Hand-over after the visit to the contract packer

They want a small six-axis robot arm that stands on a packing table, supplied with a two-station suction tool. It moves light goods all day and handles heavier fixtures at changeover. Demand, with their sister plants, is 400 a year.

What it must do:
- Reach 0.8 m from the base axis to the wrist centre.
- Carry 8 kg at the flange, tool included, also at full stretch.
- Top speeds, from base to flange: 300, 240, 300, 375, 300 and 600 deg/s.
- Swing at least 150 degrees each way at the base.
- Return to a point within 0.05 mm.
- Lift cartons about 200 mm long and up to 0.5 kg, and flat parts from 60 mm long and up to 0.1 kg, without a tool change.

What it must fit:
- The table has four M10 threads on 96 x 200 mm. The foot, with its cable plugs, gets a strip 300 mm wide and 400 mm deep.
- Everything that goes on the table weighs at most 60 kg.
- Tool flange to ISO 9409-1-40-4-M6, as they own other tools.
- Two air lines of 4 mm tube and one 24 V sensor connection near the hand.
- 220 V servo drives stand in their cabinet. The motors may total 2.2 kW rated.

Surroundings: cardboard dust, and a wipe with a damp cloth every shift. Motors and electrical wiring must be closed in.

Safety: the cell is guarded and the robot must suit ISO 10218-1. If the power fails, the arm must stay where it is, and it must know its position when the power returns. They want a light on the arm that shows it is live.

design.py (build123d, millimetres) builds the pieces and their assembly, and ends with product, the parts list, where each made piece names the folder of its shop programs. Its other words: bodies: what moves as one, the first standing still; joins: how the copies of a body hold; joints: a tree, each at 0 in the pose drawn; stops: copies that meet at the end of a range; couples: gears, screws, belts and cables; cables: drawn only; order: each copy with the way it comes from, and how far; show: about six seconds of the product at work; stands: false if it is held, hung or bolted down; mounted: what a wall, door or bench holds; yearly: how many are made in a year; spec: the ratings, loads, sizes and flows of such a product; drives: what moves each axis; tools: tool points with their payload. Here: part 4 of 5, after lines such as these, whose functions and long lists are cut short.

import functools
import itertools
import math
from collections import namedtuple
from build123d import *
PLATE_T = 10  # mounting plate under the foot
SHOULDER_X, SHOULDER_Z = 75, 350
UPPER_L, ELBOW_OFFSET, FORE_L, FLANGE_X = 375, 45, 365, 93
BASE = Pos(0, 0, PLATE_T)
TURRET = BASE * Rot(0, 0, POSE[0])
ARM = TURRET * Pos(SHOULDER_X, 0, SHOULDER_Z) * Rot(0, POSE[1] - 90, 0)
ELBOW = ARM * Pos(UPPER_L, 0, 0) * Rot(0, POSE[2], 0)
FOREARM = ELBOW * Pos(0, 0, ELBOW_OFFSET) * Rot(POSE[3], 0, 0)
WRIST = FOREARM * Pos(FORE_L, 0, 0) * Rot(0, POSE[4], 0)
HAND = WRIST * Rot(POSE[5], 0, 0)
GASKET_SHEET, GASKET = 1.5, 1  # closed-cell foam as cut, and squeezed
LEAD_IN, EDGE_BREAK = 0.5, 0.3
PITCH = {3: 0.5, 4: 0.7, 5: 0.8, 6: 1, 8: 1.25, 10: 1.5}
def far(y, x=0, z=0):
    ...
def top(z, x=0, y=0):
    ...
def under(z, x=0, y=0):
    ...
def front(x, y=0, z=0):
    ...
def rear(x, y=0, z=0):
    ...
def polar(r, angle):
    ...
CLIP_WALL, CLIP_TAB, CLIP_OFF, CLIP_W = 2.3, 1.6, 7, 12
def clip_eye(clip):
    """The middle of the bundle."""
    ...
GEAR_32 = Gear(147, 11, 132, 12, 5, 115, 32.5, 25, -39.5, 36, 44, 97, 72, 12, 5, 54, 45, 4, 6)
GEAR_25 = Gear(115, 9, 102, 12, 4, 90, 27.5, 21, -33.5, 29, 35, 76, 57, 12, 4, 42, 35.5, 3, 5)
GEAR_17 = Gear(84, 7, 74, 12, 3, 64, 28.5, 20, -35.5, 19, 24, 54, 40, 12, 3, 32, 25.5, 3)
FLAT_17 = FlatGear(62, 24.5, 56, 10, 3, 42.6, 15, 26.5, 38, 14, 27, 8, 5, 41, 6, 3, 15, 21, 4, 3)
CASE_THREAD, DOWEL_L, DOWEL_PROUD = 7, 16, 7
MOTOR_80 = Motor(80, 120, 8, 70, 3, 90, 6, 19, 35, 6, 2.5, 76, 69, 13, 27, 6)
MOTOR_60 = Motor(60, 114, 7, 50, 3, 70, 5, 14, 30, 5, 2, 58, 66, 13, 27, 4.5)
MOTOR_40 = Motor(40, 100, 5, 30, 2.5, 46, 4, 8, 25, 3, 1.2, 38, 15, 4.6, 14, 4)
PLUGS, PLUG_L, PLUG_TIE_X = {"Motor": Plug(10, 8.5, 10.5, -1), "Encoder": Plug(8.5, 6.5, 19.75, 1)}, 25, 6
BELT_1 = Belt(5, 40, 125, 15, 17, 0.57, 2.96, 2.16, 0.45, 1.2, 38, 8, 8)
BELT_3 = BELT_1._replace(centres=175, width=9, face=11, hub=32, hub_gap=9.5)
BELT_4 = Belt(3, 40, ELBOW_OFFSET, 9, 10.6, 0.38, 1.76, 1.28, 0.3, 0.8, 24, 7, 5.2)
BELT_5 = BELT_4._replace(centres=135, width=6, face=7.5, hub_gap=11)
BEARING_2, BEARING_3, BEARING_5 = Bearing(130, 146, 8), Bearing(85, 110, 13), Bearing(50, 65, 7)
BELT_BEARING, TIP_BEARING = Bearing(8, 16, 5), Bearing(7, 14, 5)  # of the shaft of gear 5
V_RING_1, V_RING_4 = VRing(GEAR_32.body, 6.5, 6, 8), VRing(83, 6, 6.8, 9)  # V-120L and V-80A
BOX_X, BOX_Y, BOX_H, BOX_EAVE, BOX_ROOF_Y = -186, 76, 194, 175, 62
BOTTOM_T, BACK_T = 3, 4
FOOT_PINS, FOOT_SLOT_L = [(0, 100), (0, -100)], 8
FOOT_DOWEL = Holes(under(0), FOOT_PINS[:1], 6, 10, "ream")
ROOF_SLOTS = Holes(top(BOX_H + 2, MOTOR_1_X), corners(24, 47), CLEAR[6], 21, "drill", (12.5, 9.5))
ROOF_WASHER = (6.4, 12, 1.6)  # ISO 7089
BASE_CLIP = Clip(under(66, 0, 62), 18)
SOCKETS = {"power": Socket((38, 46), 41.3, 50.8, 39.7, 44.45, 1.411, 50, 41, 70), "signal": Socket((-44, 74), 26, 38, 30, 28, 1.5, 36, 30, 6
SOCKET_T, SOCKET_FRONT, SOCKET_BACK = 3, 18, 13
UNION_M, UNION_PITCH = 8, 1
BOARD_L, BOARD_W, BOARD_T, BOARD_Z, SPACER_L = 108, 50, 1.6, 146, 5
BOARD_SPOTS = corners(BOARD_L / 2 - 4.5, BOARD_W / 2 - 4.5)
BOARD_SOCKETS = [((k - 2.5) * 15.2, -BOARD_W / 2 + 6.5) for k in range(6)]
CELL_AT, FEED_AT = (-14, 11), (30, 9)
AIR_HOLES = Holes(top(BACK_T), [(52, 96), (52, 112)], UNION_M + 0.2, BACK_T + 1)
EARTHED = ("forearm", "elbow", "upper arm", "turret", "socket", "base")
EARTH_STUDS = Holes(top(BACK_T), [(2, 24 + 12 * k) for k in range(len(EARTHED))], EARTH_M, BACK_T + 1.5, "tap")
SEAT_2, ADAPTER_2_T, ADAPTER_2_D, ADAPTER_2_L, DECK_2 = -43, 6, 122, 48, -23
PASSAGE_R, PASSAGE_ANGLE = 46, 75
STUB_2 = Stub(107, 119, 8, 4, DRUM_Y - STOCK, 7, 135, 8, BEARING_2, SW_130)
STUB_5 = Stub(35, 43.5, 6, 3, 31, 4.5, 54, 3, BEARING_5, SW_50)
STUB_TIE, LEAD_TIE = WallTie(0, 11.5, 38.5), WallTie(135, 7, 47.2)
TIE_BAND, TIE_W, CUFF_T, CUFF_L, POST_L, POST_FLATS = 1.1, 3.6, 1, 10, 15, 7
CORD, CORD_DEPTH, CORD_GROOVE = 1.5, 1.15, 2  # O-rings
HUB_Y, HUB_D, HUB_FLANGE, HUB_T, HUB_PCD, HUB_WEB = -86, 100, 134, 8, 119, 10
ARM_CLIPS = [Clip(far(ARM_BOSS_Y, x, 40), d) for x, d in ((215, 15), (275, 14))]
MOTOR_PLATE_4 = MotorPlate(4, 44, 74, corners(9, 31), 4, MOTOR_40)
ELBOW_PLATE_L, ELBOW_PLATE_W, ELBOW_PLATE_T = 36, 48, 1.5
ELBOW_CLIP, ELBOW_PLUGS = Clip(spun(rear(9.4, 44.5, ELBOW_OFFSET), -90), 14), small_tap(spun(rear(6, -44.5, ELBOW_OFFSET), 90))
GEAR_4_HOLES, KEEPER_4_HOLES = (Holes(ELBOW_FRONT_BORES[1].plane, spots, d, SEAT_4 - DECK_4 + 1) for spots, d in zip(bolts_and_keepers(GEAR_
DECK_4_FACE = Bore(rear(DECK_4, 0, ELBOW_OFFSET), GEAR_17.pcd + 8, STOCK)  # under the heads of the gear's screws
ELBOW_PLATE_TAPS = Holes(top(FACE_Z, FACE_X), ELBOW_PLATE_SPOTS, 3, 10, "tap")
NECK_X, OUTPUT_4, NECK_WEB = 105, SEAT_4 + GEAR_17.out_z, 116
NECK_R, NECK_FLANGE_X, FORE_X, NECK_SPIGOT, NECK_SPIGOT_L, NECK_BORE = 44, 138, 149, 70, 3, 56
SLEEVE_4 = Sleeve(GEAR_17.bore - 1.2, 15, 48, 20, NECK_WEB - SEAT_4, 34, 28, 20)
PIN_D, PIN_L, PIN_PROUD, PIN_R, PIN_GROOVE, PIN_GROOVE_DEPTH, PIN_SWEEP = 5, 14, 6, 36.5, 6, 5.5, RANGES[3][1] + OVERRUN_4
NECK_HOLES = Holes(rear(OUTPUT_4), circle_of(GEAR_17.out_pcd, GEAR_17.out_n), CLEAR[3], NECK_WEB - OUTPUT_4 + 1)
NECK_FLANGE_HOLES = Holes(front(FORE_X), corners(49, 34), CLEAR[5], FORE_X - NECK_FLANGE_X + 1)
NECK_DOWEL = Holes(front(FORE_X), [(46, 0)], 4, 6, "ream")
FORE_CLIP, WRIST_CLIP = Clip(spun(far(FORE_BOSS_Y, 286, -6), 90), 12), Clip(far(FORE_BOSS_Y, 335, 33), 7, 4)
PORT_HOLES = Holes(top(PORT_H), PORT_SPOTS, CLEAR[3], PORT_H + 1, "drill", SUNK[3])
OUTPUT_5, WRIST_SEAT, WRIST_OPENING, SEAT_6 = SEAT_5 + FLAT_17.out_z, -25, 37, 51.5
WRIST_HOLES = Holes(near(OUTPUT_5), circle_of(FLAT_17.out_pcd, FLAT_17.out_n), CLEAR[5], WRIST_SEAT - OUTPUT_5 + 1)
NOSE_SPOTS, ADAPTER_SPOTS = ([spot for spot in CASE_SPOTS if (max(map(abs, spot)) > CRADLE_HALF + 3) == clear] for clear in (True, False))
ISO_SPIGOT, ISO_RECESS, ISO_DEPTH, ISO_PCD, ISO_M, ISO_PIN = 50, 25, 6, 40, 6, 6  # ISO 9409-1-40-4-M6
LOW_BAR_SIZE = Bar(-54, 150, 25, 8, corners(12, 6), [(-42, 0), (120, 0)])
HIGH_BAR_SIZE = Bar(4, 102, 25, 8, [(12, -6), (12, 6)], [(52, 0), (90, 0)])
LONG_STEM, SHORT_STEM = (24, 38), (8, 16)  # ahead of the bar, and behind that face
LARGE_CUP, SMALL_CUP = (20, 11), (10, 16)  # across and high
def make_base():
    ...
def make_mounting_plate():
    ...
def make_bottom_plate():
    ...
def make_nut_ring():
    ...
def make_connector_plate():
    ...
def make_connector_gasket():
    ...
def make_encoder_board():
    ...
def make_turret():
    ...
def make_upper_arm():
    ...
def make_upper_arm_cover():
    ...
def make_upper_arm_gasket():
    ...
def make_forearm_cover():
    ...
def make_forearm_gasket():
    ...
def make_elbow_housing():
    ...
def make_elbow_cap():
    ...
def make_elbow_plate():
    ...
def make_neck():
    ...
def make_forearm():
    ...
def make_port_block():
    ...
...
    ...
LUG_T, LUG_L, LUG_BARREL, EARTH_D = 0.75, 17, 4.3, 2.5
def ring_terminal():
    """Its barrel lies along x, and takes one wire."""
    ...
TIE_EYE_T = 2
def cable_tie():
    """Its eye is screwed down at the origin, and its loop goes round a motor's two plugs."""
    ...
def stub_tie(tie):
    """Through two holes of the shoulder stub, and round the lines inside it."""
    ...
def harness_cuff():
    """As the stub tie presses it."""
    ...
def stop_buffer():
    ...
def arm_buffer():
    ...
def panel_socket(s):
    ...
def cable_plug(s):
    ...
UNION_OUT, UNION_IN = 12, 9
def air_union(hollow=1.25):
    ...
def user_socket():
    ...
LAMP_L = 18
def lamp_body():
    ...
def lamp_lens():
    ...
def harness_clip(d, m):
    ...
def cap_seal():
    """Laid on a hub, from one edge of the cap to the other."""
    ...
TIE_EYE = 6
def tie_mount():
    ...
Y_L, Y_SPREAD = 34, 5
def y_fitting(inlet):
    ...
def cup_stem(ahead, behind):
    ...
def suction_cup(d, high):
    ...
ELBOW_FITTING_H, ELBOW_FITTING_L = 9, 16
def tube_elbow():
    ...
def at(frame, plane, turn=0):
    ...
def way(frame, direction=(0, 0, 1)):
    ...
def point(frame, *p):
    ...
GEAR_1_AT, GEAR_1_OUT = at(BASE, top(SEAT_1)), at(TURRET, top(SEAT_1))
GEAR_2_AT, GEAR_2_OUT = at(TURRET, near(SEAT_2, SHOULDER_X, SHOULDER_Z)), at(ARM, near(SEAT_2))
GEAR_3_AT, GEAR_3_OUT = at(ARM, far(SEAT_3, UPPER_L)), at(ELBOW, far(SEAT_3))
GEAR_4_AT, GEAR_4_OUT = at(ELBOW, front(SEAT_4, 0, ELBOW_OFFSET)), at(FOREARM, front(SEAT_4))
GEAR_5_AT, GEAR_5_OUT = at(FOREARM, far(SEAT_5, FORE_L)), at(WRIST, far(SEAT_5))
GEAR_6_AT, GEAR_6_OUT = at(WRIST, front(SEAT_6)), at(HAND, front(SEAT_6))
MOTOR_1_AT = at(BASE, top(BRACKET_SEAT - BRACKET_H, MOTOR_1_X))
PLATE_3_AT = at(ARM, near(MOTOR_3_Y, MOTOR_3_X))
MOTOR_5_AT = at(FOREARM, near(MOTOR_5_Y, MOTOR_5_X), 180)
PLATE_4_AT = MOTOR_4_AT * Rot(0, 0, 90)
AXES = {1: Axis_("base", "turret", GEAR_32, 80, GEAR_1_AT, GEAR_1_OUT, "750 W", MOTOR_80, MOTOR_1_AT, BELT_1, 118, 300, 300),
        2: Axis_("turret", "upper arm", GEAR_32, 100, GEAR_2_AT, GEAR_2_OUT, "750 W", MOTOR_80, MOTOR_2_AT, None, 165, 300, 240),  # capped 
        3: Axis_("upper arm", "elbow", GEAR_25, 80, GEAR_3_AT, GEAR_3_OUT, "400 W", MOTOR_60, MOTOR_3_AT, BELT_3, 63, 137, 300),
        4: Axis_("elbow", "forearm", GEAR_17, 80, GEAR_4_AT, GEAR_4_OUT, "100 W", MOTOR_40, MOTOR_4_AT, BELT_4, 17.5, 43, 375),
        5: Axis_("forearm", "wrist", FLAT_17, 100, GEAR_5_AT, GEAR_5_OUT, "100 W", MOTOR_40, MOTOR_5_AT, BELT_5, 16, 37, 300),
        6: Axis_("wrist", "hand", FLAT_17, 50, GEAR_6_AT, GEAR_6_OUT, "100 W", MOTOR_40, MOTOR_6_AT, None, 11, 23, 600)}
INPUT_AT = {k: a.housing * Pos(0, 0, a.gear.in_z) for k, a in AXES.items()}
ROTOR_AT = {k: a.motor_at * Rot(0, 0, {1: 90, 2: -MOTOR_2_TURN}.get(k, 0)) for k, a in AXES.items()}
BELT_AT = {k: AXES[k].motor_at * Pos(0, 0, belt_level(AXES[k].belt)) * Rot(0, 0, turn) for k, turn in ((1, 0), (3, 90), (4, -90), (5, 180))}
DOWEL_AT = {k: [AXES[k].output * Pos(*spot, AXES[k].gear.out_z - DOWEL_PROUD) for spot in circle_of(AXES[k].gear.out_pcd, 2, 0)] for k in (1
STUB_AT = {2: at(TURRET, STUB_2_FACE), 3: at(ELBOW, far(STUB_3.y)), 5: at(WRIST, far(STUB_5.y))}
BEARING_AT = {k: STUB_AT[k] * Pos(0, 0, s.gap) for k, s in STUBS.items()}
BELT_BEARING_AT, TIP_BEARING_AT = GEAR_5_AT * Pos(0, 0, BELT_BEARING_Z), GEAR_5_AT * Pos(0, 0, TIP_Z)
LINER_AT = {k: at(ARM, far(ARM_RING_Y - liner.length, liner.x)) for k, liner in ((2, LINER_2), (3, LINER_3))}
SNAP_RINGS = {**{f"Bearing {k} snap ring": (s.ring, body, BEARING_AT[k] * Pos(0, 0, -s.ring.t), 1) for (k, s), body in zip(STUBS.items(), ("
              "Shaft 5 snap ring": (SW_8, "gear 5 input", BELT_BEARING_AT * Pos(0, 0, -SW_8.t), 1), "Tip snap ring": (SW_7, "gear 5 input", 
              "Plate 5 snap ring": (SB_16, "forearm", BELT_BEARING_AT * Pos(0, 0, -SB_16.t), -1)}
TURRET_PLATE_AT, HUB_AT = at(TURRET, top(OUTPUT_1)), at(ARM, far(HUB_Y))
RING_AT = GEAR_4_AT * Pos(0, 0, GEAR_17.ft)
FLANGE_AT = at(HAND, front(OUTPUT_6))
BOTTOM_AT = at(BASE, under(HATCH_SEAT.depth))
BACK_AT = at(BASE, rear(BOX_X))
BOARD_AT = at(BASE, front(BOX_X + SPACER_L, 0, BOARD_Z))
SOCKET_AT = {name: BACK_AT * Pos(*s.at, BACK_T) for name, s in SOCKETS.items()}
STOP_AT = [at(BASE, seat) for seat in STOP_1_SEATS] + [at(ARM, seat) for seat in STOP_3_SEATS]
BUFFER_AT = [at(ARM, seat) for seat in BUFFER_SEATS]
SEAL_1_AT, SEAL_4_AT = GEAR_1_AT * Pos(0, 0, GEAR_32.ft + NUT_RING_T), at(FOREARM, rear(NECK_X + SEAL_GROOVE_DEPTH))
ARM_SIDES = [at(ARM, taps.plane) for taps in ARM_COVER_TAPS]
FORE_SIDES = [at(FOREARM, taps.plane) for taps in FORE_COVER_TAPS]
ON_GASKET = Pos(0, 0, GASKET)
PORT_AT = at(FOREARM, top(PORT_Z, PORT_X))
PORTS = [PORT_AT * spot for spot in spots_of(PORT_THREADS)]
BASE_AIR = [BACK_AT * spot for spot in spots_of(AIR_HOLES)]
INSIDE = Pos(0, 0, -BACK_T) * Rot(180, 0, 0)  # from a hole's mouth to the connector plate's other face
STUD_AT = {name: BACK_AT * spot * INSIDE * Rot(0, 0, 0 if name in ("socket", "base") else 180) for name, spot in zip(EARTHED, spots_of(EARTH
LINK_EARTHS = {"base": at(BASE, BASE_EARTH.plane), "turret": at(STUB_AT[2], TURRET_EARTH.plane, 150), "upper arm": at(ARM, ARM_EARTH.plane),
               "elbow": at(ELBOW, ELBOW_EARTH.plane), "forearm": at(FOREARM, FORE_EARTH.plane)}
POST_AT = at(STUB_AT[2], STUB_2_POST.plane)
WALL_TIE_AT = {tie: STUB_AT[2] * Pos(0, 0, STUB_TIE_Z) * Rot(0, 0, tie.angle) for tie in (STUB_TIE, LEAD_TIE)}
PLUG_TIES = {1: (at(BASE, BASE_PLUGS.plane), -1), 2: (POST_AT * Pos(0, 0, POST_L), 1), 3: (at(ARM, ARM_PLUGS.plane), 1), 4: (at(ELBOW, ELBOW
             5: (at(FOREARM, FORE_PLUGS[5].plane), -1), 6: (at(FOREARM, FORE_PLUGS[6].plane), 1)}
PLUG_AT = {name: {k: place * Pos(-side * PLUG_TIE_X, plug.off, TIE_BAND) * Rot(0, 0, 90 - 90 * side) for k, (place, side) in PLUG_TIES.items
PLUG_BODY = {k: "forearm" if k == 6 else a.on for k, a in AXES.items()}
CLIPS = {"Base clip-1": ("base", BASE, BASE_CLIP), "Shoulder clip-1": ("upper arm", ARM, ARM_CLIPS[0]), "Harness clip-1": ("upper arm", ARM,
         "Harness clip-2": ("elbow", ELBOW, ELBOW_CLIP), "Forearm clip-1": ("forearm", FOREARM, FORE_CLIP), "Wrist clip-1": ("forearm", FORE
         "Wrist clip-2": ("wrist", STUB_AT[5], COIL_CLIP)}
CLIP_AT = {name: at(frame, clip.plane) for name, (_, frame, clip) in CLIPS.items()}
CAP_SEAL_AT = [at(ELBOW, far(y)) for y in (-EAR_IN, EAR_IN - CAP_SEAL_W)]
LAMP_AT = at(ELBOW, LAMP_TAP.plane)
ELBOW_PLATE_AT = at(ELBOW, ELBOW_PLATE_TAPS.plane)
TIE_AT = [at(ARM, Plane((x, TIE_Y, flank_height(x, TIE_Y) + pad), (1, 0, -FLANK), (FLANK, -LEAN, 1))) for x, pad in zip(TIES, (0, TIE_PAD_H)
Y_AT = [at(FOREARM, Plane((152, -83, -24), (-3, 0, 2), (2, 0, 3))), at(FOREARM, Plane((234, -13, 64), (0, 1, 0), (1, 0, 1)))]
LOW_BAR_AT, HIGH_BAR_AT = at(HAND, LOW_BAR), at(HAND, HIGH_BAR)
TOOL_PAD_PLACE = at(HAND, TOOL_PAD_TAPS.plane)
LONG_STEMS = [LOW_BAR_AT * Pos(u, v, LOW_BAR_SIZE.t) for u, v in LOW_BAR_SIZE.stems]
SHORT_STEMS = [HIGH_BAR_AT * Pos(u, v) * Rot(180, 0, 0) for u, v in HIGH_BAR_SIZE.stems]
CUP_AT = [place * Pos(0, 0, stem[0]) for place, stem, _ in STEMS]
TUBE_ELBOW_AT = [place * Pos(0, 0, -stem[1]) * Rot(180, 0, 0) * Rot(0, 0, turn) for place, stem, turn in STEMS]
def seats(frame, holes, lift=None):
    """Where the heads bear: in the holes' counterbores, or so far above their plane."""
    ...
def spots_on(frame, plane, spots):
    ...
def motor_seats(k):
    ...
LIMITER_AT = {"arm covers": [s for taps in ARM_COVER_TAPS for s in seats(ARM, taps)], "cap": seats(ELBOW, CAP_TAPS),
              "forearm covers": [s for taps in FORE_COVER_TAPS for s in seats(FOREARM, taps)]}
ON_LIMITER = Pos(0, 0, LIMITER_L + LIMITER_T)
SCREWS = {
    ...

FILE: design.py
    "gear 4": ("M3x25", "elbow", spots_on(ELBOW, DECK_4_FACE.plane.offset(-DECK_4_FACE.depth), [(-u, v) for u, v in GEAR_4_HOLES.spots])),
    "motor 4": ("M4x10", "elbow", motor_seats(4)),
    "plate 4": ("M4x10", "elbow", spots_on(PLATE_4_AT, under(0), MOTOR_PLATE_4.slots)),
    "elbow plate": ("M3x8", "elbow", seats(ELBOW, ELBOW_PLATE_TAPS, ELBOW_PLATE_T)),
    "input 4": ("M3x10", "gear 4 input", seats(INPUT_AT[4], pulley_holes(PULLEY_4))),
    "output 4": ("M3x12", "forearm", spots_on(FOREARM, front(NECK_WEB), NECK_HOLES.spots)),
    "sleeve 4": ("M3x8", "forearm", seats(GEAR_4_OUT, sleeve_holes(SLEEVE_4))),
    "neck": ("M5x20", "forearm", spots_on(FOREARM, rear(NECK_FLANGE_X), NECK_FLANGE_HOLES.spots)),
    "case 5": ("M3x12 countersunk", "forearm", seats(GEAR_5_AT, PLATE_5_HOLES[0])),
    "gear 5": ("M4x14", "forearm", seats(GEAR_5_AT, PLATE_5_HOLES[1])),
    "motor 5": ("M4x10", "forearm", motor_seats(5)),
    "plate 5": ("M4x10", "forearm", spots_on(MOTOR_5_AT, top(MOTOR_PLATE_4.t), MOTOR_PLATE_4.slots)),
    "port block": ("M3x20", "forearm", seats(PORT_AT, PORT_HOLES)),
    "input 5": ("M3x8 countersunk", "gear 5 input", seats(GEAR_5_AT, SHAFT_5_HOLES)),
    "shaft 5": ("M3x8 set", "gear 5 input", [at(GEAR_5_AT, SHAFT_5_SEAT.offset(8))]),
    "output 5": ("M5x10", "wrist", spots_on(WRIST, far(WRIST_SEAT), WRIST_HOLES.spots)),
    "stub 5": ("M3x20", "wrist", seats(STUB_AT[5], stub_holes(STUB_5)[0])),
    "case 6": ("M3x30", "wrist", spots_on(GEAR_6_AT, top(FLAT_17.length), ADAPTER_SPOTS)),
    "gear 6": ("M3x45", "wrist", spots_on(GEAR_6_AT, top(FLAT_17.length), NOSE_SPOTS)),
    "motor 6": ("M4x10", "wrist", motor_seats(6)),
    "access": ("M3x8 set", "wrist", seats(GEAR_6_AT, ACCESS_HOLE, -LEAD_IN)),
    "input 6": ("M3x16 countersunk", "gear 6 input", seats(INPUT_AT[6], coupling_holes(COUPLING_6))),
    "coupling 6": ("M3x8 set", "gear 6 input", [at(GEAR_6_AT, far(MOTOR_40.shaft / 2 + 8, 0, SET_SCREW_Z))]),
    "output 6": ("M5x12", "hand", seats(FLANGE_AT, TOOL_FLANGE_HOLES[0])),
    "tool": ("M6x20", "hand", seats(HAND, TOOL_HOLES)),
    "long bar": ("M4x14", "hand", seats(LOW_BAR_AT, bar_holes(LOW_BAR_SIZE)[0])),
    "short bar": ("M4x14", "hand", seats(HIGH_BAR_AT, bar_holes(HIGH_BAR_SIZE)[0])),
    "tool pad": ("M3x8 countersunk", "hand", seats(TOOL_PAD_PLACE, TOOL_PAD_HOLES)),
    **{f"pulley {k}": ("M4x6 set", f"motor {k} rotor", [at(ROTOR_AT[k], set_screw_plane(a.belt, a.size))]) for k, a in AXES.items() if a.belt},
    **{f"{link} earth": ("M4x8", link, [place * Pos(0, 0, LUG_T)]) for link, place in LINK_EARTHS.items()},
    **{key: ("M3x10", body, [foot * ON_LIMITER for foot in feet]) for (key, feet), body in zip(LIMITER_AT.items(), ("upper arm", "elbow", "forearm"))},
    **{name: (f"M{clip.m}x8", body, [CLIP_AT[name] * Pos(0, 0, CLIP_TAB)]) for name, (body, _, clip) in CLIPS.items()},

    **{f"tie {k}": ("M4x8", PLUG_BODY[k], [place * Pos(0, 0, TIE_EYE_T)]) for k, (place, _) in PLUG_TIES.items()},
}


def screw_size(size):
    """Standard, thread and length."""
    thread, _, head = size.partition(" ")
    return {"": "ISO4762", "countersunk": "ISO10642", "set": "ISO4026"}[head], *map(int, thread[1:].split("x"))


def screws(size):
    piece = screw(*screw_size(size))
    return [seat * piece for kind, _, group in SCREWS.values() if kind == size for seat in group]


def screw_names(key):
    size = SCREWS[key][0]
    before = sum(len(group) for kind, _, group in list(SCREWS.values())[:list(SCREWS).index(key)] if kind == size)
    return [f"Screw {size}-{before + k + 1}" for k in range(len(SCREWS[key][2]))]


def copies(piece, places):
    return [place * piece for place in places]


def clips(kind):
    names = [name for name in CLIPS if name.startswith(kind)]
    return copies(harness_clip(*CLIPS[names[0]][2][1:]), [CLIP_AT[name] for name in names])


def snapped(name):
    ring, _, place, outward = SNAP_RINGS[name]
    return place * snap_ring(ring, outward)


def motors(part, watts, places=None):
    users = [k for k, a in AXES.items() if a.motor == watts]
    return copies(part(AXES[users[0]].size), [places[k] if places else AXES[k].motor_at for k in users])


# ================================================================ harness
# The harness is one unit from the connector plate to the motors' plugs. Between two clamps it is made up of loose, finely stranded cores in a greased
# braided sleeve, which keeps it off covers and castings; the sleeves are left out, and the cores of one motor are drawn as one line
#   Axis 1 twists the 500 from the base clip to the stub tie, axis 3 the 370 of the loop in the elbow's lobe, and axis 4 the 450 from the elbow's clip
#   to the forearm's: none more than 360 degrees a metre. Axis 2 bends the 260 from the stub tie to the shoulder clip, which lie in a flat bow under the
#   cover; it needs 250 at the ends of its range. Motor 6's leads lie in a flat coil between the two wrist clips.
POWER, SIGNAL, EARTH = "orange rubber", "green rubber", "yellow rubber"
# diameter, colour, the last clamp of the trunk that it passes
Line_ = namedtuple("Line_", "d finish last")
LAST = {1: None, 2: "base", 3: "shoulder", 4: "elbow", 5: "forearm", 6: "forearm"}
LINES = {**{f"Motor {k}": Line_(a.size.lead_d, POWER, LAST[k]) for k, a in AXES.items()}, **{f"Encoder {k}": Line_(3, SIGNAL, LAST[k]) for k in AXES},
         "air 1": Line_(4, "blue plastic", "forearm"), "air 2": Line_(4, "blue plastic", "forearm"), "user": Line_(4, "grey rubber", "forearm"),
         "lamp 1": Line_(1.6, "brown rubber", "elbow"), "lamp 2": Line_(1.6, "blue rubber", "elbow"),
         **{link: Line_(EARTH_D, EARTH, LAST[k]) for k, link in enumerate(LINK_EARTHS, 1)}}
# each stretch of the trunk: the clamp that its lines reach at least, half the bundle's width and height, the radius of its bends
STRETCHES = {"base": ("base", *[BASE_CLIP.d / 2] * 2, 25), "passage": ("shoulder", STUB_TIE.half - TIE_BAND / 2 - CUFF_T, 6.3, 22),
             "shoulder": ("shoulder", *[ARM_CLIPS[0].d / 2] * 2, 22), "elbow": ("elbow", *[ELBOW_CLIP.d / 2] * 2, 17.5),
             "cap": ("forearm", *[ELBOW_CLIP.d / 2] * 2, 17.5), "forearm": ("forearm", *[FORE_CLIP.d / 2] * 2, 17)}
CLAMPS = (None, "base", "shoulder", "elbow", "forearm")
PASSAGE = [a + b for a, b in zip((SHOULDER_X, SHOULDER_Z), polar(PASSAGE_R, PASSAGE_ANGLE))]  # between motor 2 and its stub
DRUM_RUN_Y, LOOP_Y, BOW_Z, LOBE_Y, LOBE_LOOP, CAP_LOOP, LANE_Y = 36, 111, -38, 105, 40, (-46, 75), 53
COIL_R, COIL_Y = 28.5, 56.5


def on(body, frame, *points):
    return [(body, point(frame, *p)) for p in points]


def in_clip(name, heading=1, aside=0):
    """Where a bundle enters a clip, and where it leaves."""
    body, frame, clip = CLIPS[name]
    return on(body, frame, *[clip_eye(clip) + clip.plane.x_dir * along * heading + clip.plane.y_dir * aside for along in (-CLIP_W / 2, CLIP_W / 2)])


def rounded(route, radii):
    """The ends of a route and of the arcs at its corners: body, point, heading and the corner's number."""
    runs = [(b[1] - a[1]).normalized() for a, b in zip(route, route[1:])]
    through = [(*route[0], runs[0], 0)]
    for k, ((body, corner), before, after) in enumerate(zip(route[1:], runs, runs[1:]), 1):
        reach = radii[k] * math.tan(math.radians(before.get_angle(after)) / 2)
        through += [(body, corner - before * reach, before, k), (body, corner + after * reach, after, k)] if reach > 0.3 else [(body, corner, after, k)]
    return [*through, (*route[-1], runs[-1], len(runs))]


@functools.cache
def lanes():
    """How the lines lie in each stretch: they push each other apart, and the clamp pushes them together."""
    found, spots = {}, {name: complex(*polar(2 * math.sqrt(k), 137 * k)) for k, name in enumerate(LINES)}
    for stretch, (clamp, wide, high, _) in STRETCHES.items():
        spots = {name: spot for name, spot in spots.items() if CLAMPS.index(LINES[name].last) >= CLAMPS.index(clamp)}
        for _ in range(300):
            for a, b in itertools.combinations(spots, 2):
                apart = spots[b] - spots[a]
                push = apart / abs(apart) * max(0, (LINES[a].d + LINES[b].d) / 2 - abs(apart)) / 2
                spots[a], spots[b] = spots[a] - push, spots[b] + push
            for name, spot in spots.items():
                r = LINES[name].d / 2 + 0.05
                spots[name] = spot / max(1, math.hypot(spot.real / (wide - r), spot.imag / (high - r)))
        found[stretch] = dict(spots)
    return found


@functools.cache
def trunk():
    """The middle of the bundle: stretch, body, point, heading, and the direction of the bundle's width."""
    (_, base_y, base_z), (_, ear_y, _), (fore_x, fore_y, _) = (clip_eye(clip) for clip in (BASE_CLIP, ELBOW_CLIP, FORE_CLIP))
    (_, run_y, run_z), (cap_x, cap_z), lobe = clip_eye(ARM_CLIPS[0]), CAP_LOOP, LOBE_LOOP
    legs = [("base", in_clip("Base clip-1") + on("base", BASE, (34, base_y, base_z), (34, 0, 78), (0, 0, 112), (0, 0, 136)) + on("turret", TURRET, (0, 0, 248))),
            ("shoulder", on("turret", TURRET, (0, 0, 280), (14, 22, 345), (38, 26, 402))),
            ("passage", on("turret", TURRET, *[(PASSAGE[0], y, PASSAGE[1]) for y in (DRUM_RUN_Y, STUB_2.y + STUB_TIE_Z, LOOP_Y)])),
            ("shoulder", on("upper arm", ARM, (98, LOOP_Y, BOW_Z), (160, run_y + 4, BOW_Z), (190, run_y, run_z)) + in_clip("Shoulder clip-1")),
            ("elbow", in_clip("Harness clip-1") + on("upper arm", ARM, (300, run_y, run_z), (345, LOBE_Y, lobe), (UPPER_L + lobe, LOBE_Y, lobe), (UPPER_L + lobe, LOBE_Y, -lobe),
                                                    (UPPER_L, LOBE_Y, -lobe), (UPPER_L, LOBE_Y, 0)) + on("elbow", ELBOW, (0, ear_y, 0)) + in_clip("Harness clip-2", -1)),
            ("cap", on("elbow", ELBOW, (0, ear_y, cap_z), (cap_x, ear_y, cap_z), (cap_x, 0, ELBOW_OFFSET))),
            ("forearm", on("elbow", ELBOW, (30, 0, ELBOW_OFFSET))
             + on("forearm", FOREARM, (NECK_FLANGE_X, 0, 0), (172, 0, 0), (198, 26, -29), (222, fore_y, -29), (fore_x, fore_y, -29.5)) + in_clip("Forearm clip-1", -1))]
    stretches, route = zip(*[(stretch, corner) for stretch, corners_ in legs for corner in corners_])
    through = rounded(route, [STRETCHES[stretch][3] for stretch in stretches])
    start = next(n for n, (*_, k) in enumerate(through) if k == stretches.index("passage") + 1)
    widths = {start: Vector(way(STUB_AT[2], (0, 1, 0)))}
    for n, done in [(n, n - 1) for n in range(start + 1, len(through))] + [(n, n + 1) for n in range(start - 1, -1, -1)]:
        before, after = through[done][2], through[n][2]
        widths[n] = widths[done] - (before + after) * (widths[done].dot(after) / (1 + before.dot(after)))
    return [(stretches[k], body, p, heading, widths[n]) for n, (body, p, heading, k) in enumerate(through)]


def lane(name):
    """One line's way along the trunk."""
    spots = {stretch: found[name] for stretch, found in lanes().items() if name in found}
    return [(body, p + width * spots[stretch].real + heading.cross(width) * spots[stretch].imag, heading) for stretch, body, p, heading, width in trunk() if stretch in spots]


def bent(d, route):
    """Rounds the corners of a route, to over three diameters."""
    return [spot[:3] for spot in rounded(route, [3.1 * d + 0.3] * len(route))]


def drawn(d, finish, through):
    return {"d": d, "finish": finish, "through": [[body, [round(v, 2) for v in p], [round(v, 3) for v in heading]] for body, p, heading in through]}


def cable(d, finish, route):
    return drawn(d, finish, bent(d, route))


def hose(d, finish, route):
    """A free tube through its points; the second and the last but one only give its ends their heading."""
    spots = [route[0], *route[2:-2], route[-1]]
    bends = [(b[1] - a[1]).normalized() + (c[1] - b[1]).normalized() for a, b, c in zip(spots, spots[1:], spots[2:])]
    return drawn(d, finish, [(*spot, heading.normalized()) for spot, heading in zip(spots, [route[1][1] - route[0][1], *bends, route[-1][1] - route[-2][1]])])


def line(name, source, ahead, end):
    """From its source to the base clip, up the trunk, so far straight on, and to its end."""
    (d, finish, _), way_up = LINES[name], lane(name)
    (_, first, inward), (body, last, outward) = way_up[0], way_up[-1]
    before = bent(d, [*source, ("base", first - inward * (3.1 * d + 4)), ("base", first)])
    return drawn(d, finish, [*before[:-1], *way_up, *bent(d, [(body, last), (body, last + outward * ahead), *end])[1:]])


def along_motor_1(side, dy, z):
    """Forward along one side of motor 1."""
    return on("base", BASE, (-140, side * LANE_Y + dy, z), (-48 + side * (dy - 8), side * (LANE_Y - 3) + dy, z))


def from_socket(name, pin):
    (u, v), (dy, dz), x = SOCKETS[name].at, polar(7, 60 * pin), BOX_X - BACK_T + SOCKET_BACK
    return on("base", BASE, (x, dy - u, v + dz), (x + 7, dy - u, v + dz)) + along_motor_1(-math.copysign(1, u), dy, v + dz)


def from_board(k):
    (y, v), x, z, side = BOARD_SOCKETS[k - 1], BOX_X + SPACER_L + BOARD_T + 2.5, 86 + 3.2 * k, 1 if k > 1 else -1
    return on("base", BASE, (x, y, BOARD_Z + v - 10), (x, y, z), (x, side * 59, z)) + along_motor_1(side, side * 6, z)[1:]


def from_air(k):
    u, v = AIR_HOLES.spots[k]
    return on("base", BASE_AIR[k], (0, 0, -UNION_IN)) + along_motor_1(-1, LANE_Y - u, v)[1:]


def at_terminal(body, frame, ahead):
    """The last corner, so far before an earth terminal, and its mouth."""
    return on(body, frame, *[(LUG_L + x, 0, LUG_BARREL / 2 + 0.1) for x in (ahead, 0)])


def from_stud(link):
    side, z = -1 if link == "base" else 1, EARTH_STUDS.spots[EARTHED.index(link)][1]
    return at_terminal("base", STUD_AT[link], 6)[::-1] + on("base", BASE, (-162, side * 42, z)) + along_motor_1(side, -side * 10, z)[1:]


def at_plug(name, k, side, ahead):
    """The last corner, so far before the harness's end of a plug (-1) or the motor's (1), and that end."""
    return on(PLUG_BODY[k], PLUG_AT[name][k], *[(side * (PLUG_L / 2 + x), 0, PLUGS[name].h / 2) for x in (ahead, 0)])


def from_motor(name, k, ahead):
    m = AXES[k].size
    return on(AXES[k].on, at(AXES[k].motor_at, lead_face(m)), *[(PLUGS[name].side * m.lead_w / 4, 0, z) for z in (0, ahead)])


def in_lead_tie(aside):
    """Round under motor 2, and out of the drum along the stub's wall."""
    r = LEAD_TIE.inner + MOTOR_80.lead_d / 2
    return on("turret", TURRET, (55, 24 + aside, 284)) + on("turret", WALL_TIE_AT[LEAD_TIE], (r, aside, -45), (r, aside, 0))


def over_lead_tie(aside, rise):
    return on("turret", WALL_TIE_AT[LEAD_TIE], (LEAD_TIE.inner + MOTOR_80.lead_d / 2, aside, rise))


def coil(name, aside):
    """From motor 6 through the clip on the stub, round axis 5, and through the clip on the cheek."""
    d, inner, outer = LINES[f"{name} 6"].d, in_clip("Wrist clip-2", -1, -aside), in_clip("Wrist clip-1", -1, -aside)
    rise = ("wrist", inner[0][1] + (inner[0][1] - inner[1][1]) * (5 * d / CLIP_W))
    turn = [("wrist" if angle < -45 else "forearm", point(FOREARM, FORE_L + u, COIL_Y, v), Vector(way(FOREARM, (-v, 0, u))))
            for angle in range(-140, 60, 60) for u, v in [polar(COIL_R + aside, angle)]]
    plug, heading = at_plug(name, 6, 1, 0)[1], (outer[1][1] - outer[0][1]).normalized()
    return drawn(d, LINES[f"{name} 6"].finish, [*bent(d, [*from_motor(name, 6, 22), rise, *inner]), *turn, *[(*spot, heading) for spot in (*outer, plug)]])


def motor_leads():
    """From each motor to its plugs."""
    routes = {("Motor", 1): (26, on("base", BASE, (-25, 3, 34), (32, 3, 34)), 25.5), ("Encoder", 1): (37, on("base", BASE, (20, 7, 23)), 13.5),
              ("Motor", 2): (35, [], 8), ("Encoder", 2): (34, [], 5), ("Motor", 3): (119, [], 17), ("Encoder", 3): (118, [], 11),
              ("Motor", 4): (14, [], 8), ("Encoder", 4): (13, [], 8), ("Motor", 5): (52, [], 17), ("Encoder", 5): (58, [], 14)}
    return [cable(*LINES[f"{name} {k}"][:2], from_motor(name, k, out) + between + at_plug(name, k, 1, ahead)) for (name, k), (out, between, ahead) in routes.items()] + [
        coil("Motor", 1.5), coil("Encoder", -2)]


def to_port(k):
    """Back over motor 5, and up through the window."""
    y = point(FOREARM.inverse(), *PORTS[k].position).Y
    return on("forearm", FOREARM, (258, y, 28 + k)) + on("forearm", PORTS[k], (0, k - 31, -30), (0, 0, -30), (0, 0, -UNION_IN))


def to_cup(k):
    return on("hand", TUBE_ELBOW_AT[k], (ELBOW_FITTING_L + 16, 0, ELBOW_FITTING_H), (ELBOW_FITTING_L, 0, ELBOW_FITTING_H))


def from_y(k, side):
    return on("forearm", Y_AT[k], (side * Y_SPREAD, 0, Y_L), (side * Y_SPREAD, 0, Y_L + 10))


def into_y(k):
    return on("forearm", Y_AT[k], (0, 0, -10), (0, 0, 0))


def harness():
    ends = {"Motor 2": (18, in_lead_tie(0) + over_lead_tie(0, 24) + at_plug("Motor", 2, -1, 14)),
            "Encoder 2": (14, in_lead_tie(4.6) + over_lead_tie(4.6, 23) + at_plug("Encoder", 2, -1, 10)),
            "Motor 3": (30, at_plug("Motor", 3, -1, 0)[1:]), "Encoder 3": (21, at_plug("Encoder", 3, -1, 0)[1:]),
            "Motor 4": (26, at_plug("Motor", 4, -1, 13)), "Encoder 4": (23, at_plug("Encoder", 4, -1, 10)),
            "Motor 5": (28, at_plug("Motor", 5, -1, 0)[1:]), "Encoder 5": (19, at_plug("Encoder", 5, -1, 0)[1:]),
            "Motor 6": (26, at_plug("Motor", 6, -1, 0)[1:]), "Encoder 6": (17, at_plug("Encoder", 6, -1, 0)[1:])}
    return [
        cable(*LINES["Motor 1"][:2], from_socket("power", 4)[:-1] + on("base", BASE, (-70, -LANE_Y, 35)) + at_plug("Motor", 1, -1, 16)),
        cable(*LINES["Encoder 1"][:2], from_board(1)[:-1] + on("base", BASE, (-85, -59, 89), (-75, -30, 36)) + at_plug("Encoder", 1, -1, 0)[1:]),
        *[line(f"Motor {k}", from_socket("power", k + 3), *ends[f"Motor {k}"]) for k in range(2, 7)],
        *[line(f"Encoder {k}", from_board(k), *ends[f"Encoder {k}"]) for k in range(2, 7)],
        *motor_leads(),
        cable(5, SIGNAL, from_socket("signal", 0)[:2] + on("base", BASE, (-118, 60, 74), (-118, 62, 156), (-156, 62, 156)) + on("base", BOARD_AT, (*FEED_AT, BOARD_T + 7))),
        *[line(f"lamp {n}", from_socket("signal", n), 13, on("elbow", LAMP_AT, (x, 0, -38), (x, 0, -LAMP_L))) for n, x in ((1, -5), (2, 5))],
        line("user", from_socket("signal", 4), 30, to_port(2)),
        *[line(f"air {k + 1}", from_air(k), 28 + k, to_port(k)) for k in (0, 1)],
        cable(EARTH_D, EARTH, on("base", SOCKET_AT["power"], (0, 6, -SOCKET_BACK), (0, 6, -24), (0, 26, -24)) + at_terminal("base", STUD_AT["socket"], 7)),
        cable(EARTH_D, EARTH, from_stud("base")[:-1] + on("base", BASE, (-95, -45, 84), (-52, -58, 38)) + at_terminal("base", LINK_EARTHS["base"], 10)),
        line("turret", from_stud("turret"), 16, in_lead_tie(-4.4) + over_lead_tie(-4.4, 13) + at_terminal("turret", LINK_EARTHS["turret"], 4)),
        line("upper arm", from_stud("upper arm"), 38, at_terminal("upper arm", LINK_EARTHS["upper arm"], 12)),
        line("elbow", from_stud("elbow"), 12, on("elbow", ELBOW, (29, 36, 63)) + at_terminal("elbow", LINK_EARTHS["elbow"], 9)),
        line("forearm", from_stud("forearm"), 9, at_terminal("forearm", LINK_EARTHS["forearm"], 21)),
        # outside: the two cables to the controller, and the tool's tubes
        *[hose(15, "black rubber", on("base", SOCKET_AT[name], (0, 0, s.length), (0, 0, s.length + 10))
               + on("base", BASE, (BOX_X - 120, -s.at[0] - 55, s.at[1] / 2), (BOX_X - 120, -s.at[0] - 150, 8 - PLATE_T), (BOX_X - 120, -s.at[0] - 160, 8 - PLATE_T)))
          for name, s in SOCKETS.items()],
        hose(6, "#ece8dc plastic", on("base", BASE, (-192, -80, 3 - PLATE_T), (-192, -80, 10), (-190, -81, 190), (-156, -100, 268))
             + on("upper arm", ARM, (-24, -132, 58), (70, -113, 77)) + [("upper arm", point(tie, x, 0, TIE_EYE)) for tie in TIE_AT for x in (-8, 8)]
             + on("upper arm", ARM, (338, -114, 64), (345, -141, 19), (346, -141, -57)) + into_y(0)),
        hose(4, "black rubber", from_y(0, 1) + on("forearm", FOREARM, (216, -62, 63), (267, -40, 89), (322, -16, 95), (384, 12, 63), (424, 36, 38)) + to_cup(0)),
        hose(4, "black rubber", from_y(0, -1) + on("forearm", FOREARM, (223, -66, 55), (267, -46, 83), (322, -24, 90), (384, 2, 58))
             + on("hand", HAND, (62, 24, 37), (100, 30, 27), (138, 24, 26), (143, -14, 22), (116, -56, 30)) + to_cup(1)),
        hose(4, "blue plastic", on("forearm", PORTS[0], (0, 0, UNION_OUT), (0, 0, UNION_OUT + 5)) + into_y(1)),
        *[hose(4, "blue plastic", from_y(1, side) + on("forearm", FOREARM, (286, 5 * side - 11, 112 + 6 * side), (334, 3 * side - 6, 99), (388, 3 * side - 8, 56))
               + on("hand", HAND, (44 + 3 * side, -18, 36), (56 + 3 * side, -43, 6), (70 + 3 * side, -46, -26), *lead) + to_cup(k))
          for k, side, lead in ((2, -1, [(80, -38, -62)]), (3, 1, [(90, -42, -70), (98, -35, -102)]))],
    ]


if __name__ == "__main__":
    assembly = Compound(children=[
        make_mounting_plate(),  # Mounting plate-1
        *copies(dowel(FOOT_DOWEL.d, DOWEL_L), spots_on(BASE, top(DOWEL_PROUD - DOWEL_L), FOOT_PINS)),  # Foot dowel
        BASE * make_base(),  # Base-1
        BOTTOM_AT * make_bottom_plate(),  # Bottom plate-1
        BACK_AT * Pos(0, 0, GASKET - GASKET_SHEET) * make_connector_gasket(),  # Connector gasket-1
        BACK_AT * make_connector_plate(),  # Connector plate-1
        SOCKET_AT["power"] * panel_socket(SOCKETS["power"]),  # Power socket-1
        SOCKET_AT["signal"] * panel_socket(SOCKETS["signal"]),  # Signal socket-1
        SOCKET_AT["power"] * cable_plug(SOCKETS["power"]),  # Power plug-1
        SOCKET_AT["signal"] * cable_plug(SOCKETS["signal"]),  # Signal plug-1
        *copies(air_union(), BASE_AIR + PORTS[:2]),  # Air union
        *copies(standoff(UNION_M, 11, 3), [union * INSIDE for union in BASE_AIR]),  # Union nut
        *copies(ring_terminal(), [*STUD_AT.values(), *LINK_EARTHS.values()]),  # Earth terminal
        *copies(lock_nut(), [stud * Pos(0, 0, LUG_T) for stud in STUD_AT.values()]),  # Earth nut
        *copies(spacer(*ROOF_WASHER), seats(BASE, ROOF_SLOTS)),  # Roof washer
        POST_AT * cable_post(),  # Cable post-1
        *copies(cable_tie(), [place for place, _ in PLUG_TIES.values()]),  # Cable tie
        WALL_TIE_AT[STUB_TIE] * stub_tie(STUB_TIE),  # Stub tie-1
        WALL_TIE_AT[STUB_TIE] * harness_cuff(),  # Harness cuff-1
        WALL_TIE_AT[LEAD_TIE] * stub_tie(LEAD_TIE),  # Bundle tie-1
        *copies(spacer(3.2, 6, SPACER_L), spots_on(BOARD_AT, under(0), BOARD_SPOTS)),  # Board spacer
        BOARD_AT * make_encoder_board(),  # Encoder board-1
        *copies(stop_buffer(), STOP_AT),  # Stop buffer
        *copies(arm_buffer(), BUFFER_AT),  # Arm buffer
        GEAR_1_AT * Pos(0, 0, GEAR_32.ft) * make_nut_ring(),  # Nut ring-1
        TURRET_PLATE_AT * make_turret_plate(),  # Turret plate-1
        TURRET * make_turret(),  # Turret-1
        ARM * make_upper_arm(),  # Upper arm-1
        *copies(make_upper_arm_gasket(), ARM_SIDES),  # Upper arm gasket
        *copies(make_upper_arm_cover(), [side * ON_GASKET for side in ARM_SIDES]),  # Upper arm cover
        *copies(limiter(), [foot for feet in LIMITER_AT.values() for foot in feet]),  # Cover sleeve
        *clips("Base clip"),  # Base clip
        *clips("Shoulder clip"),  # Shoulder clip
        *clips("Harness clip"),  # Harness clip
        *clips("Forearm clip"),  # Forearm clip
        *clips("Wrist clip"),  # Wrist clip
        *copies(tie_mount(), TIE_AT),  # Tie mount
        ELBOW * make_elbow_housing(),  # Elbow housing-1
        ELBOW * make_elbow_cap(),  # Elbow cap-1
        *copies(cap_seal(), CAP_SEAL_AT),  # Cap seal
        ELBOW_PLATE_AT * make_elbow_plate(),  # Elbow plate-1
        LAMP_AT * lamp_body(),  # Lamp-1
        LAMP_AT * lamp_lens(),  # Lamp lens-1
        RING_AT * make_seal_ring(),  # Seal ring-1
        seats(RING_AT, PIN_HOLE, PIN_PROUD - PIN_L)[0] * dowel(PIN_D, PIN_L),  # Stop pin-1
        FOREARM * make_neck(),  # Neck-1
        seats(FOREARM, NECK_DOWEL, -5)[0] * dowel(4, 10),  # Neck dowel-1
        FOREARM * make_forearm(),  # Forearm-1
        *copies(make_forearm_gasket(), FORE_SIDES),  # Forearm gasket
        *copies(make_forearm_cover(), [side * ON_GASKET for side in FORE_SIDES]),  # Forearm cover
        PORT_AT * make_port_block(),  # Port block-1
        PORTS[2] * user_socket(),  # User socket-1
        Y_AT[0] * y_fitting(6),  # Reducing Y fitting-1
        Y_AT[1] * y_fitting(4),  # Y fitting-1
        WRIST * make_wrist_body(),  # Wrist body-1
        FLANGE_AT * make_tool_flange(),  # Tool flange-1
        GEAR_1_AT * gear_housing(GEAR_32),  # Gear 1 housing-1
        GEAR_1_OUT * gear_output(GEAR_32),  # Gear 1 output-1
        GEAR_1_AT * gear_input(GEAR_32),  # Gear 1 input-1
        GEAR_2_AT * gear_housing(GEAR_32),  # Gear 2 housing-1
        GEAR_2_OUT * gear_output(GEAR_32),  # Gear 2 output-1
        GEAR_2_AT * gear_input(GEAR_32),  # Gear 2 input-1
        GEAR_3_AT * gear_housing(GEAR_25),  # Gear 3 housing-1
        GEAR_3_OUT * gear_output(GEAR_25),  # Gear 3 output-1
        GEAR_3_AT * gear_input(GEAR_25),  # Gear 3 input-1
        GEAR_4_AT * gear_housing(GEAR_17),  # Gear 4 housing-1
        GEAR_4_OUT * gear_output(GEAR_17),  # Gear 4 output-1
        GEAR_4_AT * gear_input(GEAR_17),  # Gear 4 input-1
        GEAR_5_AT * flat_housing(FLAT_17, tapped=True),  # Gear 5 housing-1
        GEAR_5_OUT * flat_output(FLAT_17, capped=False),  # Gear 5 output-1
        GEAR_5_AT * flat_input(FLAT_17),  # Gear 5 input-1
        GEAR_6_AT * flat_housing(FLAT_17, tapped=False),  # Gear 6 housing-1
        GEAR_6_OUT * flat_output(FLAT_17, capped=True),  # Gear 6 output-1
        GEAR_6_AT * flat_input(FLAT_17),  # Gear 6 input-1
        GEAR_5_AT * make_gear_5_plate(),  # Gear 5 plate-1
        GEAR_5_AT * make_gear_5_shaft(),  # Gear 5 shaft-1
        *copies(diamond_pin(GEAR_32.dowel), DOWEL_AT[1] + DOWEL_AT[2]),  # Output dowel
        *copies(diamond_pin(GEAR_25.dowel), DOWEL_AT[3]),  # Elbow dowel
        *motors(motor_stator, "750 W"),  # Motor 750 W stator
        *motors(motor_rotor, "750 W", ROTOR_AT),  # Motor 750 W rotor
        *motors(motor_brake, "750 W"),  # Motor 750 W brake
        *motors(motor_encoder, "750 W"),  # Motor 750 W encoder
        *motors(motor_stator, "400 W"),  # Motor 400 W stator
        *motors(motor_rotor, "400 W", ROTOR_AT),  # Motor 400 W rotor
        *motors(motor_brake, "400 W"),  # Motor 400 W brake
        *motors(motor_encoder, "400 W"),  # Motor 400 W encoder
        *motors(motor_stator, "100 W"),  # Motor 100 W stator
        *motors(motor_rotor, "100 W", ROTOR_AT),  # Motor 100 W rotor
        *motors(motor_brake, "100 W"),  # Motor 100 W brake
        *motors(motor_encoder, "100 W"),  # Motor 100 W encoder
        *copies(motor_plug(PLUGS["Motor"]), PLUG_AT["Motor"].values()),  # Motor plug
        *copies(motor_plug(PLUGS["Encoder"]), PLUG_AT["Encoder"].values()),  # Encoder plug
        MOTOR_1_AT * make_motor_1_plate(),  # Motor 1 plate-1
        PLATE_3_AT * make_motor_3_plate(),  # Motor 3 plate-1
        *copies(make_wrist_motor_plate(), [PLATE_4_AT, MOTOR_5_AT]),  # Wrist motor plate
        ROTOR_AT[1] * motor_pulley(BELT_1, MOTOR_80),  # Motor 1 pulley-1
        ROTOR_AT[3] * motor_pulley(BELT_3, MOTOR_60),  # Motor 3 pulley-1
        ROTOR_AT[4] * motor_pulley(BELT_4, MOTOR_40),  # Wrist motor pulley-1
        ROTOR_AT[5] * motor_pulley(BELT_5, MOTOR_40),  # Motor 5 pulley-1

        INPUT_AT[1] * gear_pulley(PULLEY_1),  # Gear 1 pulley-1
        INPUT_AT[3] * gear_pulley(PULLEY_3),  # Gear 3 pulley-1
        INPUT_AT[4] * gear_pulley(PULLEY_4),  # Wrist gear pulley-1
        GEAR_5_AT * gear_5_pulley(),  # Gear 5 pulley-1
        BELT_AT[1] * timing_belt(BELT_1),  # Belt 1-1
        BELT_AT[3] * timing_belt(BELT_3),  # Belt 3-1
        BELT_AT[4] * timing_belt(BELT_4),  # Belt 4-1
        BELT_AT[5] * timing_belt(BELT_5),  # Belt 5-1
        GEAR_2_AT * make_motor_2_adapter(),  # Motor 2 adapter-1
        GEAR_6_AT * make_motor_6_adapter(),  # Motor 6 adapter-1
        INPUT_AT[2] * make_coupling_2(),  # Coupling 2-1
        INPUT_AT[6] * make_coupling_6(),  # Coupling 6-1
        HUB_AT * make_shoulder_hub(),  # Shoulder hub-1
        GEAR_1_OUT * make_cable_sleeve_1(),  # Cable sleeve 1-1
        GEAR_4_OUT * make_cable_sleeve_4(),  # Cable sleeve 4-1
        STUB_AT[2] * make_shoulder_stub(),  # Shoulder stub-1
        STUB_AT[3] * make_elbow_stub(),  # Elbow stub-1
        STUB_AT[5] * make_wrist_stub(),  # Wrist stub-1
        BEARING_AT[2] * bearing_ring(BEARING_2, False),  # Bearing 2 inner ring-1
        BEARING_AT[2] * bearing_ring(BEARING_2, True),  # Bearing 2 outer ring-1
        BEARING_AT[2] * bearing_balls(BEARING_2),  # Bearing 2 balls-1
        BEARING_AT[3] * bearing_ring(BEARING_3, False),  # Bearing 3 inner ring-1
        BEARING_AT[3] * bearing_ring(BEARING_3, True),  # Bearing 3 outer ring-1
        BEARING_AT[3] * bearing_balls(BEARING_3),  # Bearing 3 balls-1
        BEARING_AT[5] * bearing_ring(BEARING_5, False),  # Bearing 5 inner ring-1
        BEARING_AT[5] * bearing_ring(BEARING_5, True),  # Bearing 5 outer ring-1
        BEARING_AT[5] * bearing_balls(BEARING_5),  # Bearing 5 balls-1
        BELT_BEARING_AT * bearing_ring(BELT_BEARING, False),  # Belt bearing inner ring-1
        BELT_BEARING_AT * bearing_ring(BELT_BEARING, True),  # Belt bearing outer ring-1
        BELT_BEARING_AT * bearing_balls(BELT_BEARING),  # Belt bearing balls-1
        TIP_BEARING_AT * bearing_ring(TIP_BEARING, False),  # Tip bearing inner ring-1
        TIP_BEARING_AT * bearing_ring(TIP_BEARING, True),  # Tip bearing outer ring-1
        TIP_BEARING_AT * bearing_balls(TIP_BEARING),  # Tip bearing balls-1
        LINER_AT[2] * make_bearing_2_liner(),  # Bearing 2 liner-1
        LINER_AT[3] * make_bearing_3_liner(),  # Bearing 3 liner-1
        snapped("Bearing 2 snap ring"),  # Bearing 2 snap ring-1
        snapped("Bearing 3 snap ring"),  # Bearing 3 snap ring-1
        snapped("Bearing 5 snap ring"),  # Bearing 5 snap ring-1
        snapped("Shaft 5 snap ring"),  # Shaft 5 snap ring-1
        snapped("Tip snap ring"),  # Tip snap ring-1
        snapped("Plate 5 snap ring"),  # Plate 5 snap ring-1
        GEAR_5_AT * Pos(0, 0, -SHAFT_SEAL.b) * shaft_seal(),  # Shaft seal-1
        *copies(face_ring(CASE_O_RING), [GEAR_5_AT, GEAR_6_AT]),  # Case O-ring
        at(GEAR_6_AT, under(-ADAPTER_6_L)) * face_ring(MOTOR_O_RING),  # Motor O-ring-1
        HUB_AT * Pos(0, 0, HUB.grooves[0][1] + CORD_GROOVE / 2) * o_ring(HUB_D),  # Hub O-ring-1
        GEAR_2_AT * Pos(0, 0, ADAPTER_2.grooves[0][1] + CORD_GROOVE / 2) * o_ring(ADAPTER_2_D),  # Adapter O-ring-1
        SEAL_1_AT * v_ring(V_RING_1),  # Dust seal 1-1
        SEAL_4_AT * v_ring(V_RING_4),  # Dust seal 4-1
        HAND * make_tool_bracket(),  # Tool bracket-1
        seats(FLANGE_AT, TOOL_FLANGE_HOLES[2], -5)[0] * dowel(ISO_PIN, 10),  # Tool dowel-1
        TOOL_PAD_PLACE * make_tool_pad(),  # Tool pad-1
        LOW_BAR_AT * make_long_cup_bar(),  # Long cup bar-1
        HIGH_BAR_AT * make_short_cup_bar(),  # Short cup bar-1
        *copies(cup_stem(*LONG_STEM), LONG_STEMS),  # Long stem
        *copies(cup_stem(*SHORT_STEM), SHORT_STEMS),  # Short stem
        *copies(suction_cup(*LARGE_CUP), CUP_AT[:2]),  # Large cup
        *copies(suction_cup(*SMALL_CUP), CUP_AT[2:]),  # Small cup
        *copies(tube_elbow(), TUBE_ELBOW_AT),  # Tube elbow
        *screws("M3x8"),  # Screw M3x8
        *screws("M3x10"),  # Screw M3x10
        *screws("M3x12"),  # Screw M3x12
        *screws("M3x20"),  # Screw M3x20
        *screws("M3x25"),  # Screw M3x25
        *screws("M3x30"),  # Screw M3x30
        *screws("M3x45"),  # Screw M3x45
        *screws("M4x8"),  # Screw M4x8
        *screws("M4x10"),  # Screw M4x10
        *screws("M4x12"),  # Screw M4x12
        *screws("M4x14"),  # Screw M4x14
        *screws("M4x16"),  # Screw M4x16
        *screws("M4x20"),  # Screw M4x20
        *screws("M4x30"),  # Screw M4x30
        *screws("M5x8"),  # Screw M5x8
        *screws("M5x10"),  # Screw M5x10
        *screws("M5x12"),  # Screw M5x12
        *screws("M5x16"),  # Screw M5x16
        *screws("M5x20"),  # Screw M5x20
        *screws("M5x25"),  # Screw M5x25
        *screws("M5x30"),  # Screw M5x30
        *screws("M6x16"),  # Screw M6x16
        *screws("M6x20"),  # Screw M6x20
        *screws("M10x35"),  # Screw M10x35
        *screws("M3x8 countersunk"),  # Screw M3x8 countersunk
        *screws("M3x10 countersunk"),  # Screw M3x10 countersunk
        *screws("M3x12 countersunk"),  # Screw M3x12 countersunk
        *screws("M3x16 countersunk"),  # Screw M3x16 countersunk
        *screws("M4x8 countersunk"),  # Screw M4x8 countersunk
        *screws("M3x8 set"),  # Screw M3x8 set
        *screws("M4x6 set"),  # Screw M4x6 set
    ])


# ================================================================ product
WHITE, BLUE = "#f0f0ec paint", "#8da2e6 plastic"
CAST, BAR, SHEET, STEEL = "aluminium A356", "aluminium 6061-T6", "aluminium 5052-H32", "mild steel S235"
MADE = {"Mounting plate": (STEEL, "zinc steel"), "Base": (CAST, WHITE), "Bottom plate": (STEEL, "zinc steel"), "Connector plate": (SHEET, "aluminium"),
        "Connector gasket": ("foam", "black rubber"), "Encoder board": ("FR4", "green plastic"), "Turret": (CAST, WHITE), "Upper arm": (CAST, WHITE),
        "Upper arm gasket": ("foam", "grey rubber"), "Upper arm cover": ("ABS", BLUE), "Elbow housing": (CAST, WHITE), "Elbow cap": ("ABS", "#f3efe8 plastic"),
        "Elbow plate": (STEEL, "dark grey paint"), "Seal ring": (BAR, WHITE), "Neck": (CAST, WHITE), "Forearm": (CAST, WHITE),
        "Forearm gasket": ("foam", "grey rubber"),
        "Forearm cover": ("ABS", BLUE), "Port block": (BAR, WHITE), "Wrist body": (CAST, WHITE), "Tool flange": ("stainless steel 303", "stainless steel"),
        "Motor 1 plate": (BAR, "aluminium"), "Motor 3 plate": (STEEL, "zinc steel"), "Wrist motor plate": (STEEL, "zinc steel"),
        "Gear 5 plate": (BAR, "aluminium"), "Gear 5 shaft": ("steel C45", "blackened steel"),
        "Motor 2 adapter": (BAR, "aluminium"), "Motor 6 adapter": (BAR, "black anodised aluminium"), "Coupling 2": ("steel C45", "blackened steel"),
        "Coupling 6": ("steel C45", "blackened steel"),
        "Shoulder hub": (BAR, "aluminium"), "Cable sleeve 1": ("acetal (POM)", "white plastic"), "Cable sleeve 4": ("acetal (POM)", "white plastic"),
        "Shoulder stub": (BAR, "aluminium"), "Elbow stub": (BAR, "aluminium"), "Wrist stub": (BAR, "aluminium"),
        "Tool bracket": (BAR, "aluminium"), "Tool pad": (BAR, "aluminium"), "Long cup bar": (BAR, "aluminium"), "Short cup bar": (BAR, "aluminium"),
        "Turret plate": (BAR, "aluminium"), "Nut ring": ("structural steel S355", "zinc steel"),
        "Bearing 2 liner": ("structural steel S355", "blackened steel"), "Bearing 3 liner": ("structural steel S355", "blackened steel")}


def unit(name, material, finish, grams, threads=(), **more):
    return {"bought": name, "material": material, "finish": finish, "grams": grams, **({"threads": list(threads)} if threads else {}), **more}


def thread(d, start, end, male=False, pitch=None):
    return {"male": male, "d": d, "pitch": pitch or PITCH[d], "from": [round(v, 3) for v in start], "to": [round(v, 3) for v in end]}


def on_axis(d, z0, z1, male=False, pitch=None):
    return thread(d, (0, 0, z0), (0, 0, z1), male, pitch)


# name, grams of housing, output and input
HOLLOW, FLAT = "hollow-shaft strain wave reducer with output spigot and crossed roller bearing", "flat cup strain wave reducer with crossed roller bearing"
GEARS = {1: (f"{HOLLOW}, size 32, 80 to 1, 118 N m, bore 36", 3060, 900, 400), 2: (f"{HOLLOW}, size 32 high torque, 100 to 1, 178 N m, bore 36", 3060, 900, 400),
         3: (f"{HOLLOW}, size 25, 80 to 1, 63 N m, bore 29", 1430, 470, 200), 4: (f"{HOLLOW}, size 17, 80 to 1, 22 N m, bore 19", 680, 200, 120),
         5: (f"{FLAT}, size 17, 100 to 1, 16 N m", 300, 120, 40), 6: (f"{FLAT}, size 17, 50 to 1, 11 N m", 300, 120, 40)}
# rating, the brake's N m, grams of stator, rotor, brake and encoder
MOTORS = {"750 W": ("80 frame, 2.39 N m, peak 7.2 N m, 4.2 A", 3.2, 1500, 560, 620, 90), "400 W": ("60 frame, 1.27 N m, peak 3.8 N m, 2.6 A", 1.5, 800, 280, 350, 70),
          "100 W": ("40 frame, 0.32 N m, peak 0.95 N m, 1 A", 0.32, 290, 80, 160, 40)}
BEARINGS = {"Bearing 2": (BEARING_2, "thin-section", 150), "Bearing 3": (BEARING_3, "6817-2RS", 270), "Bearing 5": (BEARING_5, "6810-2RS", 52),
            "Belt bearing": (BELT_BEARING, "688-2RS", 4), "Tip bearing": (TIP_BEARING, "687-2RS", 3)}  # and their grams
BELTED = {1: ("Motor 1 pulley-1", "Gear 1 pulley-1", "Motor 1 plate-1"), 3: ("Motor 3 pulley-1", "Gear 3 pulley-1", "Motor 3 plate-1"),
          4: ("Wrist motor pulley-1", "Wrist gear pulley-1", "Wrist motor plate-1"), 5: ("Motor 5 pulley-1", "Gear 5 pulley-1", "Wrist motor plate-2")}
PULLEY_GRAMS = {1: (130, 70), 3: (100, 50), 4: (36, 15), 5: (30, 21)}
PINNED = {1: "Turret plate-1", 2: "Shoulder hub-1", 3: "Elbow housing-1"}
STUB_NAMES = {2: "Shoulder stub-1", 3: "Elbow stub-1", 5: "Wrist stub-1"}
